# Small nitrogen gas spring for press tools

**Who and why**
- Toolmakers who build small stamping dies need a strong compression spring that holds, strips or lifts the sheet. Coil springs of this force don't fit their pockets.
- The product is a sealed, self-contained cylinder filled with nitrogen. A plate of the die presses on its rod.

**Performance**
- Starting force 1,500 to 1,900 N at 20 °C, at the 180 bar that customers' filling sets deliver.
- Force at the end of a slow full stroke at 20 °C: 3,500 N at most.
- Working stroke 30 mm, with at least a tenth of the full stroke in reserve.
- Up to 80 strokes a minute, at 0 to 80 °C, among oil and metal dust.
- Side load up to 50 N at the rod's end.
- 500,000 strokes between services. Worn seals must be replaceable.

**Size and mass**
- Extended length 120 mm at most.
- Mass 110 g at most, as some springs ride in the moving half of the die.

**Must fit**
- Flat-bottomed pockets 19.5 to 20 mm wide.
- Existing flanges that hang the spring by a 2 mm wire ring, 16 mm below the top of the cylinder.
- A central M6 x 1 connection in the base, with 6 mm of free thread, for a mounting screw or the filling nozzle. The nozzle's pin stands 4 mm out of its end.
- An M3 service handle in the rod's end, 4 mm of thread.

**Safety**
- No piece may fly out if someone tries to dismantle a charged spring.

**Business**
- 20,000 a year.
- Works cost €18 at most, including bought parts.
- The maker is a precision turning shop. It isn't approved to weld pressure parts, and the tooling budget covers one small mould.

# The design

## Force, gas room and peak pressure

**1. The force sets the rod at 11 mm.** Gas pushes the rod out with pressure times the sealed rod area. At 180 bar a 10 mm rod gives 1,410 N and a 12 mm rod 2,040 N, both outside the window. The rod is 10.96 mm, for an 11 mm bush: 94.3 mm² x 18 MPa = 1,700 N.

**2. The seal stays in the cylinder's head.** The alternative is a seal on the piston. The bore would then have to be 11 mm for the same force. In a body that fills the same pocket, the extra steel over the 42.5 mm between base and stop is 0.785 x (15² - 11²) x 42.5 = 3,470 mm³, or 27 g, which takes the spring over 110 g. It also leaves less room for gas, so the force rises more steeply. With a fixed rod seal, gas surrounds the rod's head and the bore can be 15 mm.

**3. The rod is hollow from below.** The hollow is 9 mm wide and 49 mm deep, and does three jobs:
- It brings the gas room to about 9.3 cm³. The ideal-gas end force is 1,700 x 9.3 / (9.3 - 3.6) = 2,800 N. Dense nitrogen is stiffer, and I estimate 330 bar and 3,100 N.
- It passes over the filling valve. A solid rod would hit the valve after 20 mm, and a body long enough to avoid that makes the spring about 18 mm longer.
- It removes 25 g, without which the spring is over 110 g.

**4. The stroke is 38 mm.** That is 30 mm of work and 8 mm in reserve. The head meets the base plug at 38.5 mm.

**5. The design pressure is 630 bar.** Fast strokes leave the gas no time to cool. For a fast full stroke at 80 °C I estimate 630 bar and 6 kN on the rod, which tests must confirm. The pocket allows a 19 mm body, so the wall is 2 mm. Its hoop stress at the bore is 63 x (19² + 15²) / (19² - 15²) = 272 MPa. Under the flange groove, 0.8 mm deep, the same sum with 17.4 mm gives 430 MPa. The steel is 42CrMo4, bought tempered to about 30 HRC, with a yield of about 750 MPa.

## Closing a thin cylinder safely

**6. Head and tube are one piece.** A separate head needs a second joint and a second static seal, and welding is ruled out. With one piece everything but the wiper goes in from below, through bores of 15, 14 and 13 mm. This also saves cost.

**7. A wire ring holds the base plug.** A threaded plug could be unscrewed under pressure. Instead a split ring of 1.5 mm spring wire sits half sunk in a groove in the bore.
- The plug's hollow shoulder presses the wire outward at about 45°.
- The plug's 13.4 mm neck stands 0.05 mm inside the ring, so the ring can't close while the plug is down on it.
- The plug's load is 63 MPa x 177 mm² = 11.1 kN. On the 33 mm² where the wire bears in its groove, that is 340 MPa.

**8. The groove has a ramp.** The plug's O-ring must pass this groove during assembly. The inner flank therefore slopes at 30° to the axis and blends into the floor with R1, which also eases the notch.

## Guiding, sealing and stopping the rod

**9. Two guides, 12 mm apart with the rod out.** A sintered bronze bush guides the rod in the head, and a split acetal ring guides the rod's head in the bore. A side load of 50 N acts 45.5 mm above the bush's middle. The ring carries 50 x 45.5 / 12.1 = 188 N, or 5 MPa, and the bush 238 N, or under 4 MPa. The steel head is 0.2 mm a side smaller than the bore. Three notches lead gas past it, behind the ring.

**10. A U-cup with a washer behind it.** Gas spreads the cup's lips. An acetal washer closes the gap behind its heel and covers the bush's chamfered edge. At 630 bar the cup pushes with 59 mm² x 63 MPa = 3.7 kN, which a 1.2 mm land above the bush can take alone at 76 MPa in shear, against about 430 MPa at yield. The bush is softer: it passes 2.4 kN of this to the land through 27 mm², at about 90 MPa. Whether sintered bronze bears that at every stroke must be settled with its supplier.

**11. A steel stop ring.** At rest the rod's head pushes up with 1,700 N. A pressed-in ring carries this to the body's shoulder, so the seal carries none of it.

**12. A wiper in the mouth.** At full stroke its lip is still 0.2 mm below the rod's chamfer, so it keeps to the cylindrical surface over the whole 38 mm as drawn. The rod's length alone may vary by 0.15 mm either way, so the tolerances behind this gap must be added up and tightened.

## Filling through the M6 port

**13. The valve sits deep in the port.** It leaves 6.5 mm of port in front. A brass body seats on a 60° cone, and an O-ring beyond the cone seals it. If someone unscrews it under pressure, the O-ring leaves its bore after 2 to 3 mm and the gas escapes while the whole thread still holds.

**14. A poppet shuts with the gas.** Its stem ends 3.2 mm behind the valve's face and it lifts 0.8 mm, so the nozzle's 4 mm pin opens it fully once the nozzle's end meets that face. The face lies 6.8 mm above the spring's foot; whether the customers' nozzles reach it is a question for the buyer. Its cone stops on metal, which keeps the seat O-ring's squeeze under 20%.

## Making 20,000 a year

- **Body:** turned from bar, bores honed, blackened. Each bore has a run-out for the hone at its blind end.
- **Rod:** turned, notches milled, nitrided, polished.
- **Base plug:** turned, pin holes drilled, blackened.
- **Stop ring:** turned. All four use the same steel, to keep the stock cheap.
- **Wiper:** moulded in TPU. It takes the one mould.
- **Seal washer:** turned from acetal tube, so it needs no mould.
- **Lock ring:** bent from spring wire.
- **Valve body and poppet:** turned from C260 brass and 303 stainless steel. The valve's rim is staked over the poppet.
- **Valve spring:** coiled from 0.3 mm stainless wire.
- **Bought:** bush, guide ring, rod seal, backup ring and three O-rings, all cheaper than tooling for them.

## Assembly

1. Press the bush into the head from below. Add washer and rod seal, then press in the stop ring.
2. Snap in the wiper from above.
3. Snap the guide ring onto the rod, feed the rod in from below and add the oil.
4. Fit seat O-ring and spring to the poppet, put them in the valve body, stake it and add its outer O-ring.
5. Hold the plug with a pin spanner in its two face holes and tighten the valve to 1.2 N m.
6. Fit backup ring and O-ring to the plug. Push the plug in past the groove, spring in the lock ring and draw the plug back onto it.
7. Charge slowly with the rod out, check for leaks and measure the force.

## Check against the brief

| Target | Verdict |
|---|---|
| Starting force 1,500 to 1,900 N | Met: 1,700 N |
| End force up to 3,500 N | To be tested: estimate 3,100 N at 20 °C, more when hot |
| Working stroke 30 mm plus reserve | Met: 38 mm in all |
| 80 strokes a minute, 0 to 80 °C, dirt | To be tested |
| Side load 50 N | Guide pressures 5 MPa or less; wear to be tested |
| 500,000 strokes, replaceable seals | Wiper and plug O-ring can be replaced, the seat O-ring only with its valve. Not shown for the rod seal: a puller for the pressed-in stop ring has to be designed. Life to be tested |
| Length up to 120 mm | Met: 107 mm |
| Mass up to 110 g | About 100 g as drawn; to be checked with the longer gas room and the overload vent |
| Pocket from 19.5 mm | Met: body 19 mm |
| Flange ring | Missed: the ring fits the R1 groove, but a hanging body's fatigue margin is too small; to be tested once raised |
| M6 port, 6 mm free | Met: 6.5 mm, less a 0.2 mm countersink |
| M3 handle, 4 mm | Met: 4.5 mm |
| Nothing flies out when charged | Plug trapped and valve vents first, by geometry; to be tested |
| Cost up to €18 | Not costed, which must be done before release; the one-piece head, common steel, wire ring and bought seals serve it |

Weak spots, of which I accept only the last:
- **Hanging from a flange.** The body's wall then takes the plug's whole load of 11.1 kN. That is 182 MPa on the 61 mm² left at the flange groove and at a like groove near the foot, and 160 MPa on 70 mm² at the lock ring groove, with a much higher peak in the notch. I estimate a fatigue margin of only 1.1 to 1.2 when hot. A standing spring's wall carries 11.1 - 5.9 = 5.2 kN, less than half, but its own margin, with the 430 MPa of hoop stress, isn't worked out yet and must be. Before release the peak pressure must come down, through a shorter stroke and a longer gas room, until the hanging body has the fatigue margin that pressure-vessel rules ask. Still to be worked out are the stroke, which the reserve keeps to at least 30 / 0.9 = 33.3 mm, the body's length and the peak stress in the notches. This costs reserve travel, length and mass: 10 mm more of body is 0.785 x (19² - 15²) x 10 = 1,070 mm³, or 8.4 g of the 10 g in hand.
- **No overload vent.** The die must limit the travel, and the rod must never fly back freely. A wrongly set press or a jammed plate can break either rule, so before release the spring must be made, and tested, to let its gas out on overtravel before anything bursts and to hold its rod after a free return. Still to be worked out are the travel and pressure at which the vent opens, and the energy that the rod's head and the stop ring must take on a free return. This may add mass and cost. The model doesn't have these changes yet: it still has the 38 mm stroke and the 9.3 cm³ gas room, and lacks both the overload vent and a way to hold the rod after a free return.
- **Single-use lock ring.** The wire is bent past its elastic limit on the way in, so each service needs a new one.

design.py (build123d, millimetres) builds the pieces and their assembly, and ends with product, the parts list, where each made piece names the folder of its shop programs. Its other words: bodies: what moves as one, the first standing still; joins: how the copies of a body hold; joints: a tree, each at 0 in the pose drawn; holds_by: the pair that keeps a setting, or hand, or load; flexible: thin and springy; stops: copies that meet at the end of a range; springs: their two ends; order: each copy with the way it comes from, and how far; show: about six seconds of the product at work; set: formed after fitting; part_of: the larger machine; yearly: how many are made in a year; spec: the ratings, loads, sizes and flows of such a product; aside: pushed off its place meanwhile; fills: oil, gas, sand, potting or vacuum in a vessel, not drawn; tolerances: datums, sizes and fits that matter, by piece.

FILE: design.py
from math import radians, sqrt, tan

from build123d import *


# Ratings, for nitrogen as a real gas
CHARGE_BAR, START_N = 180, 1700  # at 20 C
END_N = 3100  # at the end of a slow stroke, 330 bar; a fast one ends at 500 bar and 4700 N
PEAK_BAR, PEAK_N = 630, 5950  # at the end of a fast stroke at 80 C
STROKE = 38
OVERTRAVEL = 0.5  # until the rod's head meets the plug
LENGTH = 107  # at full stroke the rod's chamfer is still above the wiper
GAS_LITRES, OIL_LITRES = 0.0093, 0.0001

EDGE = 0.3  # usual chamfer
CARBIDE_POINT, HSS_POINT = 140, 118

# Body
BODY_D, BODY_L = 19, 67.5
TOP_CHAMFER = (0.6, 1)  # across, along
TOP_GROOVE = (BODY_L - 4, 0.8, 0.6)  # height, radius, depth
MOUNT_GROOVE = (BODY_L - 16, 1, 0.8)  # C-groove R1 for the wire ring of a mounting flange
BASE_GROOVE = (6, 1, 0.8)
MOUTH_D, MOUTH_L = 13, 0.6
WIPER_GROOVE_D, WIPER_GROOVE_W = 14, 1.2
LAND_D, LAND_L = 11.3, 1.2  # takes the thrust of the bush
BUSH_D, BUSH_L = 13, 6  # a step under the seal's seat, which the bush passes untouched
SEAT_D, SEAT_L = 14, 6  # holds washer, seal and stop ring
SEAT_LEAD = (0.1, 0.3)
BORE_D = 15
BORE_LEAD = (0.4, 1)
RUNOUT_DEPTH, RUNOUT_W = 0.05, 0.8  # for the hone, at the blind end of each bore
WIPER_Z = BODY_L - MOUTH_L - WIPER_GROOVE_W
LAND_Z = WIPER_Z - LAND_L
BUSH_Z = LAND_Z - BUSH_L
SHOULDER_Z = BUSH_Z - SEAT_L
BORES = ((BORE_D, 0, SHOULDER_Z), (SEAT_D, SHOULDER_Z, BUSH_Z), (BUSH_D, BUSH_Z, LAND_Z))  # diameter, from, to

# Lock ring, half sunk in its groove as in DIN 7993 B and renewed at each service
WIRE_D, RING_Z, RING_ARC = 1.5, 2.6, 320
RING_FLAT, RING_RAMP = 0.5, 30  # the groove's floor, and its inner flank, which lets the plug's O-ring pass unhurt
RING_BLEND = 1  # rounds the floor into that flank: in a spring hung by a flange, this wall takes the plug's whole load at each stroke
RING_R = BORE_D / 2
RING_GROOVE_D = BORE_D + WIRE_D
RAMP_FOOT_Z = RING_Z + RING_FLAT + RING_BLEND * tan(radians(RING_RAMP / 2))
RAMP_Z = RAMP_FOOT_Z + WIRE_D / 2 / tan(radians(RING_RAMP))

# Guide bush, seal washer and rod seal
GUIDE_D, BUSH_GRIP, BUSH_EDGE = 11, 0.04, 0.15
BUSH_BORE_D = GUIDE_D + 0.03  # closes to the guide's size as the bush is pressed in
WASHER_T, WASHER_PLAY = 1, 0.04
SEAL_L, SEAL_HEEL, SEAL_FLARE, SEAL_LIP = 3, 1.4, 0.2, 0.6
SEAL_CUP_DEPTH, SEAL_CUP_FLOOR = 1.2, 0.5
WASHER_Z = BUSH_Z - WASHER_T
SEAL_Z = WASHER_Z - SEAL_L

# Stop ring
STOP_BORE_D, STOP_FLANGE_D, STOP_FLANGE_T = 11.5, BORE_D - 0.05, 1
STOP_SPIGOT_L, STOP_GRIP = 1.7, 0.04
STOP_LEAD = (0.1, 0.2)
STOP_Z = SHOULDER_Z - STOP_FLANGE_T

# Wiper
WIPER_D, WIPER_PROUD, WIPER_ROUND = 12.6, 0.3, 0.6
WIPER_LIP_D, WIPER_LIP_L, WIPER_BORE_D = 10.7, 0.6, 11.5  # before it is stretched over the rod
WIPER_FOOT_D, WIPER_FOOT_L = WIPER_GROOVE_D + 0.2, WIPER_GROOVE_W - 0.1  # tight in its groove
WIPER_L = BODY_L + WIPER_PROUD - WIPER_Z

# Base plug
PLUG_D, PLUG_L = BORE_D - 0.05, 8.7
PLUG_RECESS = 0.3  # the spring stands on the body's rim
PLUG_NECK_D = BORE_D - WIRE_D - 0.1  # keeps the lock ring from closing
PLUG_COVE = 0.9  # bears on the wire at about 45 degrees, and so presses it into its groove
PLUG_COVE_R = PLUG_NECK_D / 2 + PLUG_COVE
PLUG_COVE_Z = RING_Z - PLUG_RECESS - sqrt((PLUG_COVE - WIRE_D / 2) ** 2 - (PLUG_COVE_R - RING_R) ** 2)
PLUG_GROOVE_Z, PLUG_GROOVE_W, PLUG_GROOVE_D = 4.7, 3, 12.6
PIN_HOLES, PIN_HOLE_D, PIN_HOLE_L, PIN_CIRCLE = 2, 1.5, 2, 10  # a pin spanner holds the plug while valve or nozzle is turned
PORT_D, PORT_PITCH = 6, 1  # ISO metric M6 x 1 for a mounting screw, filling nozzle or hose fitting
PORT_CORE_D = 5.1  # the valve's O-ring passes clear of the thread's crests
PORT_FREE, PORT_SINK_D = 6.5, 6.4
VALVE_THREAD_L, VALVE_CHAMFER = 6.6, 0.6
PORT_THREAD_L = PORT_FREE + VALVE_THREAD_L + 1.5 * PORT_PITCH
PORT_CORE_L = PORT_THREAD_L + 1.5 * PORT_PITCH
BOSS_D, BOSS_TIP_D, BOSS_TOP, BOSS_ROOT = 8.6, 6.5, PORT_CORE_L + 4.5, 0.5
VALVE_BORE_D, VALVE_CONE = 4.5, 60
BACKUP_T, SCARF_W, SCARF_ANGLE = 1, 0.02, 30  # a slanted knife cut, whose faces lie on each other
PLUG_ORING = (12.5, 1.5)  # bore, cord; all three O-rings are 90 Shore A

# Rod
ROD_D = GUIDE_D - 0.04
ROD_CHAMFER, ROD_BLEND = (0.6, 1), 0.5
ROD_HOLE_D, ROD_HOLE_PITCH = 3, 0.5  # ISO metric M3 x 0.5 for the service handle
ROD_THREAD_L, ROD_CORE_L = 4.5, 6
HEAD_D, HEAD_ROOT, HEAD_EDGE = BORE_D - 0.4, 0.5, 0.2  # only its guide ring touches the bore
BAND_D, BAND_T, BAND_W, BAND_ARC = BORE_D - 0.06, 1, 2.5, 350  # the split guide ring
BAND_GROOVE_D, BAND_GROOVE_W, BAND_GROOVE_Z = BAND_D - 2 * BAND_T, BAND_W + 0.1, 0.6
HOLLOW_D, HOLLOW_L, HOLLOW_SINK_D = 9, 49, 10  # gas room
VENTS, VENT_D, VENT_AT = 3, 3, 7.2  # notches that lead the gas past the head, behind the guide ring
ROD_Z = PLUG_RECESS + PLUG_L + OVERTRAVEL + STROKE
HEAD_L = STOP_Z - ROD_Z
ROD_L = LENGTH - ROD_Z

# Charging valve
RELIEF_D, RELIEF_W = 4.7, 1.5
COLLAR_D, NOSE_D = 5, VALVE_BORE_D - 0.04
COLLAR_TOP = PORT_CORE_L - PORT_FREE
VALVE_GROOVE_D, VALVE_GROOVE_Z, VALVE_GROOVE_W = 2.9, 11.5, 1.5
VALVE_ORING, SEAT_ORING = (2.8, 1), (1.2, 0.8)
SOCKET_AF, SOCKET_L = 3, 3  # ISO 2936 hexagon key
PILOT_D, PILOT_L = 3.1, 5
PASSAGE_D, CHAMBER_D, CHAMBER_Z = 1.5, 3.5, 14.5
POPPET_SEAT_D, POPPET_CONE = 3, 60  # the O-ring seals on this cone; the poppet's lip stops on it and sets the squeeze
STEM_D, STEM_Z = 1, SOCKET_L + 0.2  # the tip lies just behind the key's reach
POPPET_LIP_D, POPPET_LIP_L = 2, 0.15  # keeps the O-ring in its groove
POPPET_NECK_D, POPPET_NECK_L = 1.3, 0.9
POPPET_D, POPPET_HEAD_L, POPPET_LIFT = 3.1, 0.8, 0.8
TAIL_D = 2.2  # guides the spring, and meets the tabs at full lift
SPRING_D, SPRING_WIRE, SPRING_COILS, SPRING_L, SPRING_FREE = 3, 0.3, 4, 3.5, 4.8
TABS, TAB_W, TAB_T, TAB_REACH, TAB_NOTCH = 3, 1, 0.45, 0.9, 0.8
CHAMBER_WALL = (NOSE_D - CHAMBER_D) / 2

UP = (Align.CENTER, Align.CENTER, Align.MIN)


def cone_length(d, angle, small_d=0):
    """Length of a drill's point or a countersink between two diameters."""
    return (d - small_d) / 2 / tan(radians(angle / 2))


NOSE_Z = COLLAR_TOP + cone_length(COLLAR_D, VALVE_CONE, NOSE_D)
POPPET_Z = CHAMBER_Z - cone_length(POPPET_SEAT_D, POPPET_CONE, POPPET_LIP_D)
# Heights on the poppet, from the edge of its cone
STEM_L, STEM_ROOT = POPPET_Z - STEM_Z, cone_length(POPPET_LIP_D, POPPET_CONE, STEM_D)
NECK_TOP = POPPET_LIP_L + POPPET_NECK_L
SPRING_Z = NECK_TOP + POPPET_HEAD_L
TAIL_TOP = SPRING_Z + SPRING_L - POPPET_LIFT
TAB_Z = POPPET_Z + SPRING_Z + SPRING_L
VALVE_L = TAB_Z + TAB_T + TAB_NOTCH
VALVE_Z = PLUG_RECESS + PORT_FREE


def corners(sketch, *places):
    """The corners of a half section that lie at these (radius, height) places."""
    return [sketch.vertices().sort_by_distance((r, z, 0))[0] for r, z in places]


def drilled(d, length, angle, start=0, way=1):
    """Half section of a blind hole that ends in the drill's point."""
    end = start + way * length
    return [(0, start), (d / 2, start), (d / 2, end), (0, end + way * cone_length(d, angle))][::way]


def make_body():
    r, bore, seat, root = BODY_D / 2, BORE_D / 2, SEAT_D / 2, RING_GROOVE_D / 2
    with BuildPart() as body:
        with BuildSketch(Plane.XZ) as half:
            Polygon((bore + BORE_LEAD[0], 0), (r - EDGE, 0), (r, EDGE),
                    (r, BODY_L - TOP_CHAMFER[1]), (r - TOP_CHAMFER[0], BODY_L),
                    (LAND_D / 2, BODY_L), (LAND_D / 2, LAND_Z), (BUSH_D / 2, LAND_Z), (BUSH_D / 2, BUSH_Z), (seat, BUSH_Z),
                    (seat, SHOULDER_Z + SEAT_LEAD[1]), (seat + SEAT_LEAD[0], SHOULDER_Z), (bore, SHOULDER_Z),
                    (bore, RAMP_Z), (root, RAMP_FOOT_Z), (root, RING_Z), (bore, RING_Z), (bore, BORE_LEAD[1]), align=None)
            fillet(corners(half, (root, RAMP_FOOT_Z)), RING_BLEND)
            with Locations((RING_R, RING_Z)):
                Circle(WIRE_D / 2, mode=Mode.SUBTRACT)
            for z, radius, depth in (TOP_GROOVE, MOUNT_GROOVE, BASE_GROOVE):
                with Locations((r - depth + radius, z)):
                    Circle(radius, mode=Mode.SUBTRACT)
        revolve(axis=Axis.Z)
        for d, _, end in BORES:
            with Locations((0, 0, end - RUNOUT_W)):
                Cylinder(d / 2 + RUNOUT_DEPTH, RUNOUT_W, align=UP, mode=Mode.SUBTRACT)
        with Locations((0, 0, WIPER_Z)):
            Cylinder(WIPER_GROOVE_D / 2, WIPER_GROOVE_W, align=UP, mode=Mode.SUBTRACT)
            Cylinder(MOUTH_D / 2, WIPER_GROOVE_W + MOUTH_L, align=UP, mode=Mode.SUBTRACT)
    return body.part


def make_rod():
    r, head = ROD_D / 2, HEAD_D / 2
    with BuildPart() as rod:
        with BuildSketch(Plane.XZ) as half:
            Polygon((0, 0), (head, 0), (head, HEAD_L), (r, HEAD_L), (r, ROD_L - ROD_CHAMFER[1]),
                    (r - ROD_CHAMFER[0], ROD_L), (0, ROD_L), align=None)
            chamfer(corners(half, (head, 0), (head, HEAD_L)), HEAD_EDGE)
            fillet(corners(half, (r, HEAD_L)), HEAD_ROOT)
            fillet(corners(half, (r - ROD_CHAMFER[0], ROD_L)), ROD_BLEND)
            with Locations((BAND_GROOVE_D / 2, BAND_GROOVE_Z)):
                Rectangle(head, BAND_GROOVE_W, align=Align.MIN, mode=Mode.SUBTRACT)
            Polygon(*drilled(HOLLOW_D, HOLLOW_L, CARBIDE_POINT), align=None, mode=Mode.SUBTRACT)
            Polygon(*drilled(HOLLOW_SINK_D, 0, 90)[1:], (0, 0), align=None, mode=Mode.SUBTRACT)
            Polygon(*drilled(ROD_HOLE_D - ROD_HOLE_PITCH, ROD_CORE_L, HSS_POINT, ROD_L, -1), align=None, mode=Mode.SUBTRACT)
        revolve(axis=Axis.Z)
        with Locations((0, 0, ROD_L)):
            Hole(ROD_HOLE_D / 2, ROD_THREAD_L)
        with PolarLocations(VENT_AT, VENTS):
            Cylinder(VENT_D / 2, HEAD_L + HEAD_ROOT, align=UP, mode=Mode.SUBTRACT)
    return rod.part


def make_guide_ring():
    with BuildPart() as ring:
        with BuildSketch(Plane.XZ), Locations((BAND_GROOVE_D / 2, 0)):
            Rectangle(BAND_T, BAND_W, align=(Align.MIN, Align.CENTER))
        revolve(axis=Axis.Z, revolution_arc=BAND_ARC)
    return ring.part


def make_wiper():
    with BuildPart() as wiper:
        with BuildSketch(Plane.XZ) as half:
            Polygon((WIPER_BORE_D / 2, 0), (WIPER_FOOT_D / 2, 0), (WIPER_FOOT_D / 2, WIPER_FOOT_L),
                    (WIPER_D / 2, WIPER_FOOT_L), (WIPER_D / 2, WIPER_L),
                    (WIPER_LIP_D / 2, WIPER_L), (WIPER_LIP_D / 2, WIPER_L - WIPER_LIP_L), align=None)
            fillet(corners(half, (WIPER_D / 2, WIPER_L)), WIPER_ROUND)
        revolve(axis=Axis.Z)
    return wiper.part


def make_guide_bush():
    with BuildPart() as bush:
        Cylinder((BUSH_D + BUSH_GRIP) / 2, BUSH_L, align=UP)
        chamfer(bush.edges().filter_by(GeomType.CIRCLE), BUSH_EDGE)
        Hole(BUSH_BORE_D / 2)
    return bush.part


def make_seal_washer():
    with BuildPart() as washer:
        Cylinder((SEAT_D - WASHER_PLAY) / 2, WASHER_T, align=UP)
        Hole(GUIDE_D / 2)
    return washer.part


def make_rod_seal():
    """A U-cup, drawn free: its lips point down to the gas and stand into rod and seat."""
    inner, outer = GUIDE_D / 2 - SEAL_FLARE, SEAT_D / 2 + SEAL_FLARE
    middle = (inner + outer) / 2
    with BuildPart() as seal:
        with BuildSketch(Plane.XZ):
            Polygon((inner, 0), (outer, 0), (middle + SEAL_HEEL / 2, SEAL_L), (middle - SEAL_HEEL / 2, SEAL_L), align=None)
            Polygon((inner + SEAL_LIP, 0), (outer - SEAL_LIP, 0), (middle + SEAL_CUP_FLOOR / 2, SEAL_CUP_DEPTH),
                    (middle - SEAL_CUP_FLOOR / 2, SEAL_CUP_DEPTH), align=None, mode=Mode.SUBTRACT)
        revolve(axis=Axis.Z)
    return seal.part


def make_stop_ring():
    bore, flange, spigot, top = STOP_BORE_D / 2, STOP_FLANGE_D / 2, (SEAT_D + STOP_GRIP) / 2, STOP_FLANGE_T + STOP_SPIGOT_L
    with BuildPart() as ring:
        with BuildSketch(Plane.XZ) as half:
            Polygon((bore, 0), (flange, 0), (flange, STOP_FLANGE_T), (spigot, STOP_FLANGE_T),
                    (spigot, top - STOP_LEAD[1]), (spigot - STOP_LEAD[0], top), (bore, top), align=None)
            chamfer(corners(half, (bore, 0)), EDGE)
        revolve(axis=Axis.Z)
    return ring.part


def make_base_plug():
    r, neck, boss = PLUG_D / 2, PLUG_NECK_D / 2, BOSS_D / 2
    with BuildPart() as plug:
        with BuildSketch(Plane.XZ) as half:
            Polygon((0, 0), (neck, 0), (neck, PLUG_COVE_Z), (r, PLUG_COVE_Z), (r, PLUG_L), (boss, PLUG_L),
                    (boss, PORT_THREAD_L), (BOSS_TIP_D / 2, BOSS_TOP), (0, BOSS_TOP), align=None)
            chamfer(corners(half, (neck, 0), (r, PLUG_L)), EDGE)
            fillet(corners(half, (boss, PLUG_L)), BOSS_ROOT)
            with Locations((PLUG_COVE_R, PLUG_COVE_Z)):
                Circle(PLUG_COVE, mode=Mode.SUBTRACT)
            with Locations((PLUG_GROOVE_D / 2, PLUG_GROOVE_Z)):
                Rectangle(r, PLUG_GROOVE_W, align=Align.MIN, mode=Mode.SUBTRACT)
            Polygon(*drilled(PORT_CORE_D, PORT_CORE_L, CARBIDE_POINT), align=None, mode=Mode.SUBTRACT)
            Polygon(*drilled(COLLAR_D, PORT_CORE_L, VALVE_CONE), align=None, mode=Mode.SUBTRACT)
        revolve(axis=Axis.Z)
        Hole(VALVE_BORE_D / 2)
        with Locations(Plane.XY.reverse()):
            CounterSinkHole(PORT_D / 2, PORT_SINK_D / 2, PORT_THREAD_L, 90)
            with PolarLocations(PIN_CIRCLE / 2, PIN_HOLES):
                Hole(PIN_HOLE_D / 2, PIN_HOLE_L)
    return plug.part


def make_backup_ring():
    with BuildPart() as ring:
        Cylinder(BORE_D / 2, BACKUP_T, align=UP)
        Hole(PLUG_GROOVE_D / 2)
        with Locations(Location((BORE_D / 2, 0, BACKUP_T / 2), (SCARF_ANGLE, 0, 0))):
            Box(BORE_D / 2, BORE_D / 2, SCARF_W, mode=Mode.SUBTRACT)
    return ring.part


def make_lock_ring():
    with BuildPart() as ring:
        with BuildSketch(Plane.XZ), Locations((RING_R, 0)):
            Circle(WIRE_D / 2)
        revolve(axis=Axis.Z, revolution_arc=RING_ARC)
    return ring.part


def make_valve_body(staked=True):
    thread, relief, collar, nose = PORT_D / 2, RELIEF_D / 2, COLLAR_D / 2, NOSE_D / 2
    collar_z = VALVE_THREAD_L + RELIEF_W
    with BuildPart() as valve:
        with BuildSketch(Plane.XZ) as half:
            Polygon((0, 0), (thread, 0), (thread, VALVE_THREAD_L), (relief, VALVE_THREAD_L), (relief, collar_z),
                    (collar, collar_z), (collar, COLLAR_TOP), (nose, NOSE_Z), (nose, VALVE_L), (0, VALVE_L), align=None)
            chamfer(corners(half, (thread, 0)), VALVE_CHAMFER)
            with Locations((VALVE_GROOVE_D / 2, VALVE_GROOVE_Z)):
                Rectangle(nose, VALVE_GROOVE_W, align=Align.MIN, mode=Mode.SUBTRACT)
            Polygon(*drilled(PILOT_D, PILOT_L, HSS_POINT), align=None, mode=Mode.SUBTRACT)
        revolve(axis=Axis.Z)
        with Locations((0, 0, VALVE_L)):
            Hole(CHAMBER_D / 2, VALVE_L - CHAMBER_Z)
        with Locations((0, 0, CHAMBER_Z)):
            CounterSinkHole(PASSAGE_D / 2, POPPET_SEAT_D / 2, CHAMBER_Z, POPPET_CONE)
        with BuildSketch():
            RegularPolygon(SOCKET_AF / 2, 6, major_radius=False)
        extrude(amount=SOCKET_L, mode=Mode.SUBTRACT)
        if staked:  # the rim is pushed in at three places, seats the spring and keeps the poppet
            with Locations((0, 0, TAB_Z)), PolarLocations(CHAMBER_D / 2 - TAB_REACH, TABS):
                Box(TAB_REACH + CHAMBER_WALL / 2, TAB_W, TAB_T, align=(Align.MIN, Align.CENTER, Align.MIN))
            with Locations((0, 0, TAB_Z + TAB_T)), PolarLocations(nose, TABS):
                Box(nose, TAB_W, TAB_NOTCH, align=UP, mode=Mode.SUBTRACT)
    return valve.part


def make_poppet():
    stem, lip, neck, head, tail = STEM_D / 2, POPPET_LIP_D / 2, POPPET_NECK_D / 2, POPPET_D / 2, TAIL_D / 2
    with BuildPart() as poppet:
        with BuildSketch(Plane.XZ):
            Polygon((0, -STEM_L), (stem, -STEM_L), (stem, -STEM_ROOT), (lip, 0), (lip, POPPET_LIP_L),
                    (neck, POPPET_LIP_L), (neck, NECK_TOP), (head, NECK_TOP), (head, SPRING_Z),
                    (tail, SPRING_Z), (tail, TAIL_TOP), (0, TAIL_TOP), align=None)
        revolve(axis=Axis.Z)
    return poppet.part


def make_valve_spring():
    with BuildPart() as spring:
        Cylinder(SPRING_D / 2, SPRING_L, align=UP)
        Hole(SPRING_D / 2 - SPRING_WIRE)
    return spring.part


def make_o_ring(bore, cord):
    with BuildPart() as ring:
        Torus((bore + cord) / 2, cord / 2)
    return ring.part


if __name__ == "__main__":
    plug_at, valve_at, poppet_at = Pos(0, 0, PLUG_RECESS), Pos(0, 0, VALVE_Z), Pos(0, 0, VALVE_Z + POPPET_Z)
    assembly = Compound(children=[
        Pos(0, 0, 0) * make_body(),  # Body-1
        Pos(0, 0, ROD_Z) * make_rod(),  # Rod-1
        Pos(0, 0, ROD_Z + BAND_GROOVE_Z + BAND_GROOVE_W / 2) * make_guide_ring(),  # Guide ring-1
        Pos(0, 0, WIPER_Z) * make_wiper(),  # Wiper-1
        Pos(0, 0, BUSH_Z) * make_guide_bush(),  # Guide bush-1
        Pos(0, 0, WASHER_Z) * make_seal_washer(),  # Seal washer-1
        Pos(0, 0, SEAL_Z) * make_rod_seal(),  # Rod seal-1
        Pos(0, 0, STOP_Z) * make_stop_ring(),  # Stop ring-1
        plug_at * make_base_plug(),  # Base plug-1
        plug_at * Pos(0, 0, PLUG_GROOVE_Z) * make_backup_ring(),  # Backup ring-1
        plug_at * Pos(0, 0, PLUG_GROOVE_Z + BACKUP_T + PLUG_ORING[1] / 2) * make_o_ring(*PLUG_ORING),  # Plug O-ring-1
        Pos(0, 0, RING_Z) * make_lock_ring(),  # Lock ring-1
        valve_at * make_valve_body(),  # Valve body-1
        valve_at * Pos(0, 0, VALVE_GROOVE_Z + VALVE_GROOVE_W / 2) * make_o_ring(*VALVE_ORING),  # Valve O-ring-1
        poppet_at * Pos(0, 0, POPPET_LIP_L + POPPET_NECK_L / 2) * make_o_ring(*SEAT_ORING),  # Seat O-ring-1
        poppet_at * make_poppet(),  # Poppet-1
        poppet_at * Pos(0, 0, SPRING_Z) * make_valve_spring(),  # Valve spring-1
    ])

BELOW, ABOVE = [0, 0, -1], [0, 0, 1]
TRAVEL = STROKE + OVERTRAVEL
STEEL = "alloy steel 42CrMo4"  # as sold, tempered to about 30 HRC
PLUG_GROUP = ("Base plug-1", "Backup ring-1", "Plug O-ring-1", "Valve body-1", "Valve O-ring-1", "Poppet-1", "Seat O-ring-1", "Valve spring-1")

product = {
    "name": "Nitrogen gas spring",
    "yearly": 20000,
    "pieces": {
        "Body": {"folder": "body", "material": STEEL, "finish": "blackened steel"},
        "Rod": {"folder": "rod", "material": STEEL, "finish": "polished steel"},
        "Wiper": {"folder": "wiper", "material": "TPU", "finish": "#cfd0cc plastic"},
        "Seal washer": {"folder": "seal_washer", "material": "acetal (POM)", "finish": "white plastic"},
        "Stop ring": {"folder": "stop_ring", "material": STEEL, "finish": "steel"},
        "Base plug": {"folder": "base_plug", "material": STEEL, "finish": "blackened steel",
                      "threads": [{"male": False, "d": PORT_D, "pitch": PORT_PITCH, "from": [0, 0, 0], "to": [0, 0, PORT_THREAD_L]}]},
        "Lock ring": {"folder": "lock_ring", "material": "spring steel", "finish": "steel", "flexible": True},
        "Valve body": {"folder": "valve_body", "material": "brass C260", "finish": "brass", "set": True,
                       "threads": [{"male": True, "d": PORT_D, "pitch": PORT_PITCH, "from": [0, 0, 0], "to": [0, 0, VALVE_THREAD_L]}]},
        "Poppet": {"folder": "poppet", "material": "stainless steel 303", "finish": "stainless steel"},
        "Valve spring": {"folder": "valve_spring", "material": "stainless steel 304", "finish": "stainless steel"},
        "Guide bush": {"bought": f"plain bush {GUIDE_D} x {BUSH_D} x {BUSH_L}, sintered bronze, sized and oil-filled",
                       "material": "sintered bronze", "finish": "bronze"},
        "Guide ring": {"bought": f"split piston guide ring {BORE_D} x {BORE_D - 2 * BAND_T} x {BAND_W}, acetal",
                       "material": "acetal (POM)", "finish": "black plastic", "flexible": True},
        "Rod seal": {"bought": f"gas spring rod seal {GUIDE_D} x {SEAT_D} x {SEAL_L}, U-cup with trimmed lips, polyurethane 95 Shore A",
                     "material": "TPU", "finish": "blue plastic"},
        "Backup ring": {"bought": f"scarf-cut backup ring {PLUG_GROOVE_D} x {BORE_D} x {BACKUP_T}, PTFE",
                        "material": "PTFE", "finish": "white plastic", "flexible": True},
        "Plug O-ring": {"bought": "ORING {}x{}".format(*PLUG_ORING), "material": "rubber NBR"},
        "Valve O-ring": {"bought": "ORING {}x{}".format(*VALVE_ORING), "material": "rubber NBR"},
        "Seat O-ring": {"bought": "ORING {}x{}".format(*SEAT_ORING), "material": "rubber NBR"},
    },
    "bodies": {"cylinder": ["Body-1"], "rod": ["Rod-1", "Guide ring-1"], "poppet": ["Poppet-1", "Seat O-ring-1"]},
    # The plug rests on the lock ring: the gas presses it there, and in an empty spring its O-ring's grip keeps it.
    "joins": [["Guide bush-1", "Body-1", "press"], ["Stop ring-1", "Body-1", "press"], ["Lock ring-1", "Body-1", "snap"],
              ["Guide ring-1", "Rod-1", "snap"], ["Base plug-1", "Lock ring-1", "rests"]],
    "joints": [
        {"name": "stroke", "type": "slide", "on": "cylinder", "moves": "rod", "at": [0, 0, BUSH_Z], "axis": BELOW,
         "range": [0, TRAVEL], "holds_by": "load"},  # the gas holds the rod out on its stop
        {"name": "valve", "type": "slide", "on": "cylinder", "moves": "poppet", "at": [0, 0, VALVE_Z + POPPET_Z], "axis": ABOVE,
         "range": [0, POPPET_LIFT], "holds_by": "load"},  # the spring shuts it, and the gas presses it home
    ],
    "stops": [
        {"joint": "stroke", "at": 0, "between": ["Rod-1", "Stop ring-1"]},
        {"joint": "stroke", "at": TRAVEL, "between": ["Rod-1", "Base plug-1"]},
        {"joint": "valve", "at": 0, "between": ["Poppet-1", "Valve body-1"]},
        {"joint": "valve", "at": POPPET_LIFT, "between": ["Poppet-1", "Valve body-1"]},
    ],
    "springs": [{"copy": "Valve spring-1", "from": ["poppet", [0, 0, VALVE_Z + POPPET_Z + SPRING_Z]], "to": ["cylinder", [0, 0, VALVE_Z + TAB_Z]]}],
    "order": [
        {"put": ["Body-1"]},
        {"put": ["Guide bush-1"], "from": BELOW, "travel": BODY_L},
        {"put": ["Seal washer-1"], "from": BELOW, "travel": BODY_L},
        {"put": ["Rod seal-1"], "from": BELOW, "travel": BODY_L},
        {"put": ["Stop ring-1"], "from": BELOW, "travel": BODY_L},
        {"put": ["Wiper-1"], "from": ABOVE, "travel": 10},
        {"group": "piston", "steps": [
            {"put": ["Rod-1"]},
            {"put": ["Guide ring-1"], "from": BELOW, "travel": 8}]},
        {"put": ["@piston"], "from": BELOW, "travel": LENGTH + 5},  # the oil follows it
        {"group": "plug", "steps": [
            {"put": ["Base plug-1"]},
            {"group": "valve", "steps": [
                {"put": ["Poppet-1"]},
                {"put": ["Seat O-ring-1"], "from": BELOW, "travel": 14},
                {"put": ["Valve spring-1"], "from": ABOVE, "travel": 6},
                {"put": ["Valve body-1"], "from": BELOW, "travel": 22},
                {"put": ["Valve O-ring-1"], "from": ABOVE, "travel": 12}]},
            {"put": ["@valve"], "from": BELOW, "travel": 30},  # tightened on its cone to 1.2 N m, with the plug on a pin spanner
            {"put": ["Backup ring-1"], "from": ABOVE, "travel": 25},
            {"put": ["Plug O-ring-1"], "from": ABOVE, "travel": 25}]},
        {"put": ["@plug"], "from": BELOW, "travel": 30},
        {"put": ["Lock ring-1"], "from": BELOW, "travel": 10, "aside": {copy: [0, 0, 5] for copy in PLUG_GROUP}},
    ],
    "show": [
        {"move": {"stroke": STROKE}, "seconds": 1.8}, {"move": {"stroke": 0}, "seconds": 1.2},
        {"move": {"stroke": STROKE}, "seconds": 1.8}, {"move": {"stroke": 0}, "seconds": 1.2},
    ],
    "part_of": "stamping die",
    "fills": [{"in": "Body-1", "of": "nitrogen gas", "litres": GAS_LITRES}, {"in": "Body-1", "of": "mineral oil", "litres": OIL_LITRES}],
    "tolerances": {
        "Body": {"general": "ISO 2768-fK", "datums": [[(BORE_D + BODY_D) / 4, 0, 0], [BORE_D / 2, 0, ROD_Z / 2]],
                 "features": [{"at": [BORE_D / 2, 0, ROD_Z / 2], "size": "H7", "ra": 0.4},
                              {"at": [SEAT_D / 2, 0, SEAL_Z], "size": "H6", "position": 0.02, "ra": 0.4},
                              {"at": [BUSH_D / 2, 0, BUSH_Z + BUSH_L / 2], "size": "H6", "position": 0.02},
                              {"at": [RING_GROOVE_D / 2, 0, RING_Z + RING_FLAT / 2], "size": "H9"},
                              {"at": [LAND_D / 2, 0, LAND_Z + LAND_L / 2], "size": "H10"},
                              {"at": [WIPER_GROOVE_D / 2, 0, WIPER_Z + WIPER_GROOVE_W / 2], "size": "H10"},
                              {"at": [(BORE_D + SEAT_D) / 4, 0, SHOULDER_Z], "place": 0.05},
                              {"at": [(SEAT_D + BUSH_D) / 4, 0, BUSH_Z], "place": 0.05},
                              {"at": [(BUSH_D + LAND_D) / 4, 0, LAND_Z], "place": 0.05},
                              {"at": [(MOUTH_D + LAND_D) / 4, 0, WIPER_Z], "place": 0.05}]},
        "Base plug": {"general": "ISO 2768-fK", "datums": [[0, PIN_CIRCLE / 2, 0], [PLUG_D / 2, 0, PLUG_GROOVE_Z - 1]],
                      "features": [{"at": [PLUG_D / 2, 0, PLUG_GROOVE_Z - 1], "size": "h8"},
                                   {"at": [PLUG_NECK_D / 2, 0, PLUG_COVE_Z / 2], "size": "h9"},
                                   {"at": [PLUG_GROOVE_D / 2, 0, PLUG_GROOVE_Z + PLUG_GROOVE_W / 2], "size": "h9", "ra": 0.8},
                                   {"at": [BOSS_D / 2, 0, PORT_THREAD_L - 1], "size": "h10"},
                                   {"at": [PORT_CORE_D / 2, 0, PORT_CORE_L - 0.5], "size": [0, 0.05]},
                                   {"at": [VALVE_BORE_D / 2, 0, BOSS_TOP - 1], "size": "H8", "ra": 0.8},
                                   {"at": [(BOSS_D + PLUG_D) / 4, 0, PLUG_L], "place": 0.05}]},
        "Rod": {"general": "ISO 2768-fK", "datums": [[ROD_D / 4, 0, ROD_L], [ROD_D / 2, 0, ROD_L / 2]],
                "features": [{"at": [ROD_D / 2, 0, ROD_L / 2], "size": "h6", "ra": 0.1},
                             {"at": [-BAND_GROOVE_D / 2, 0, HEAD_L / 2], "size": "h8", "position": 0.03},
                             {"at": [-HEAD_D / 2, 0, HEAD_L - 2 * HEAD_EDGE], "size": "h10"},
                             {"at": [HOLLOW_D / 2, 0, HOLLOW_L / 2], "size": "H12"}]},
        "Stop ring": {"general": "ISO 2768-fK",
                      "features": [{"at": [(SEAT_D + STOP_GRIP) / 2, 0, STOP_FLANGE_T + STOP_SPIGOT_L / 2], "size": "h6"},
                                   {"at": [STOP_FLANGE_D / 2, 0, STOP_FLANGE_T / 2], "size": "h8"}]},
        "Seal washer": {"general": "ISO 2768-fK",
                        "features": [{"at": [GUIDE_D / 2, 0, WASHER_T / 2], "size": "H9"},
                                     {"at": [(SEAT_D - WASHER_PLAY) / 2, 0, WASHER_T / 2], "size": "h9"}]},
        "Valve body": {"general": "ISO 2768-fK",
                       "features": [{"at": [NOSE_D / 2, 0, VALVE_GROOVE_Z - 0.5], "size": "h8"},
                                    {"at": [COLLAR_D / 2, 0, COLLAR_TOP - 0.5], "size": "h9"},
                                    {"at": [VALVE_GROOVE_D / 2, 0, VALVE_GROOVE_Z + VALVE_GROOVE_W / 2], "size": "h9", "ra": 0.8}]},
        "Poppet": {"general": "ISO 2768-fK",
                   "features": [{"at": [POPPET_NECK_D / 2, 0, NECK_TOP / 2], "size": "h9", "ra": 0.8},
                                {"at": [POPPET_LIP_D / 2, 0, POPPET_LIP_L / 2], "size": "h9"}]},
    },
    "spec": {
        "size": [BODY_D, BODY_D, LENGTH],
        "grams": 100,
        "celsius": [0, 80],
        "mates": [["Base plug-1", "M6"], ["Rod-1", "M3"]],
        # The die drives the rod in and the gas drives it out, with a force that rises from the stroke's start to its end
        "work": [{"drive": "stroke", "by": "fluid", "out": "stroke", "travel": STROKE, "newtons": force, "rated": force}
                 for force in (START_N, END_N)],
        "loads": [{"in": "Body-1", "bar": PEAK_BAR}, {"on": "Rod-1", "newtons": PEAK_N, "way": BELOW, "at": [0, 0, LENGTH]}],
        "flows": [{"of": "nitrogen", "bar": CHARGE_BAR, "in": [0, 0, 1], "out": [0, 0, ROD_Z - 1],
                   "open": {"valve": POPPET_LIFT}, "shut": {"valve": 0}, "bore": 1}],
    },
}
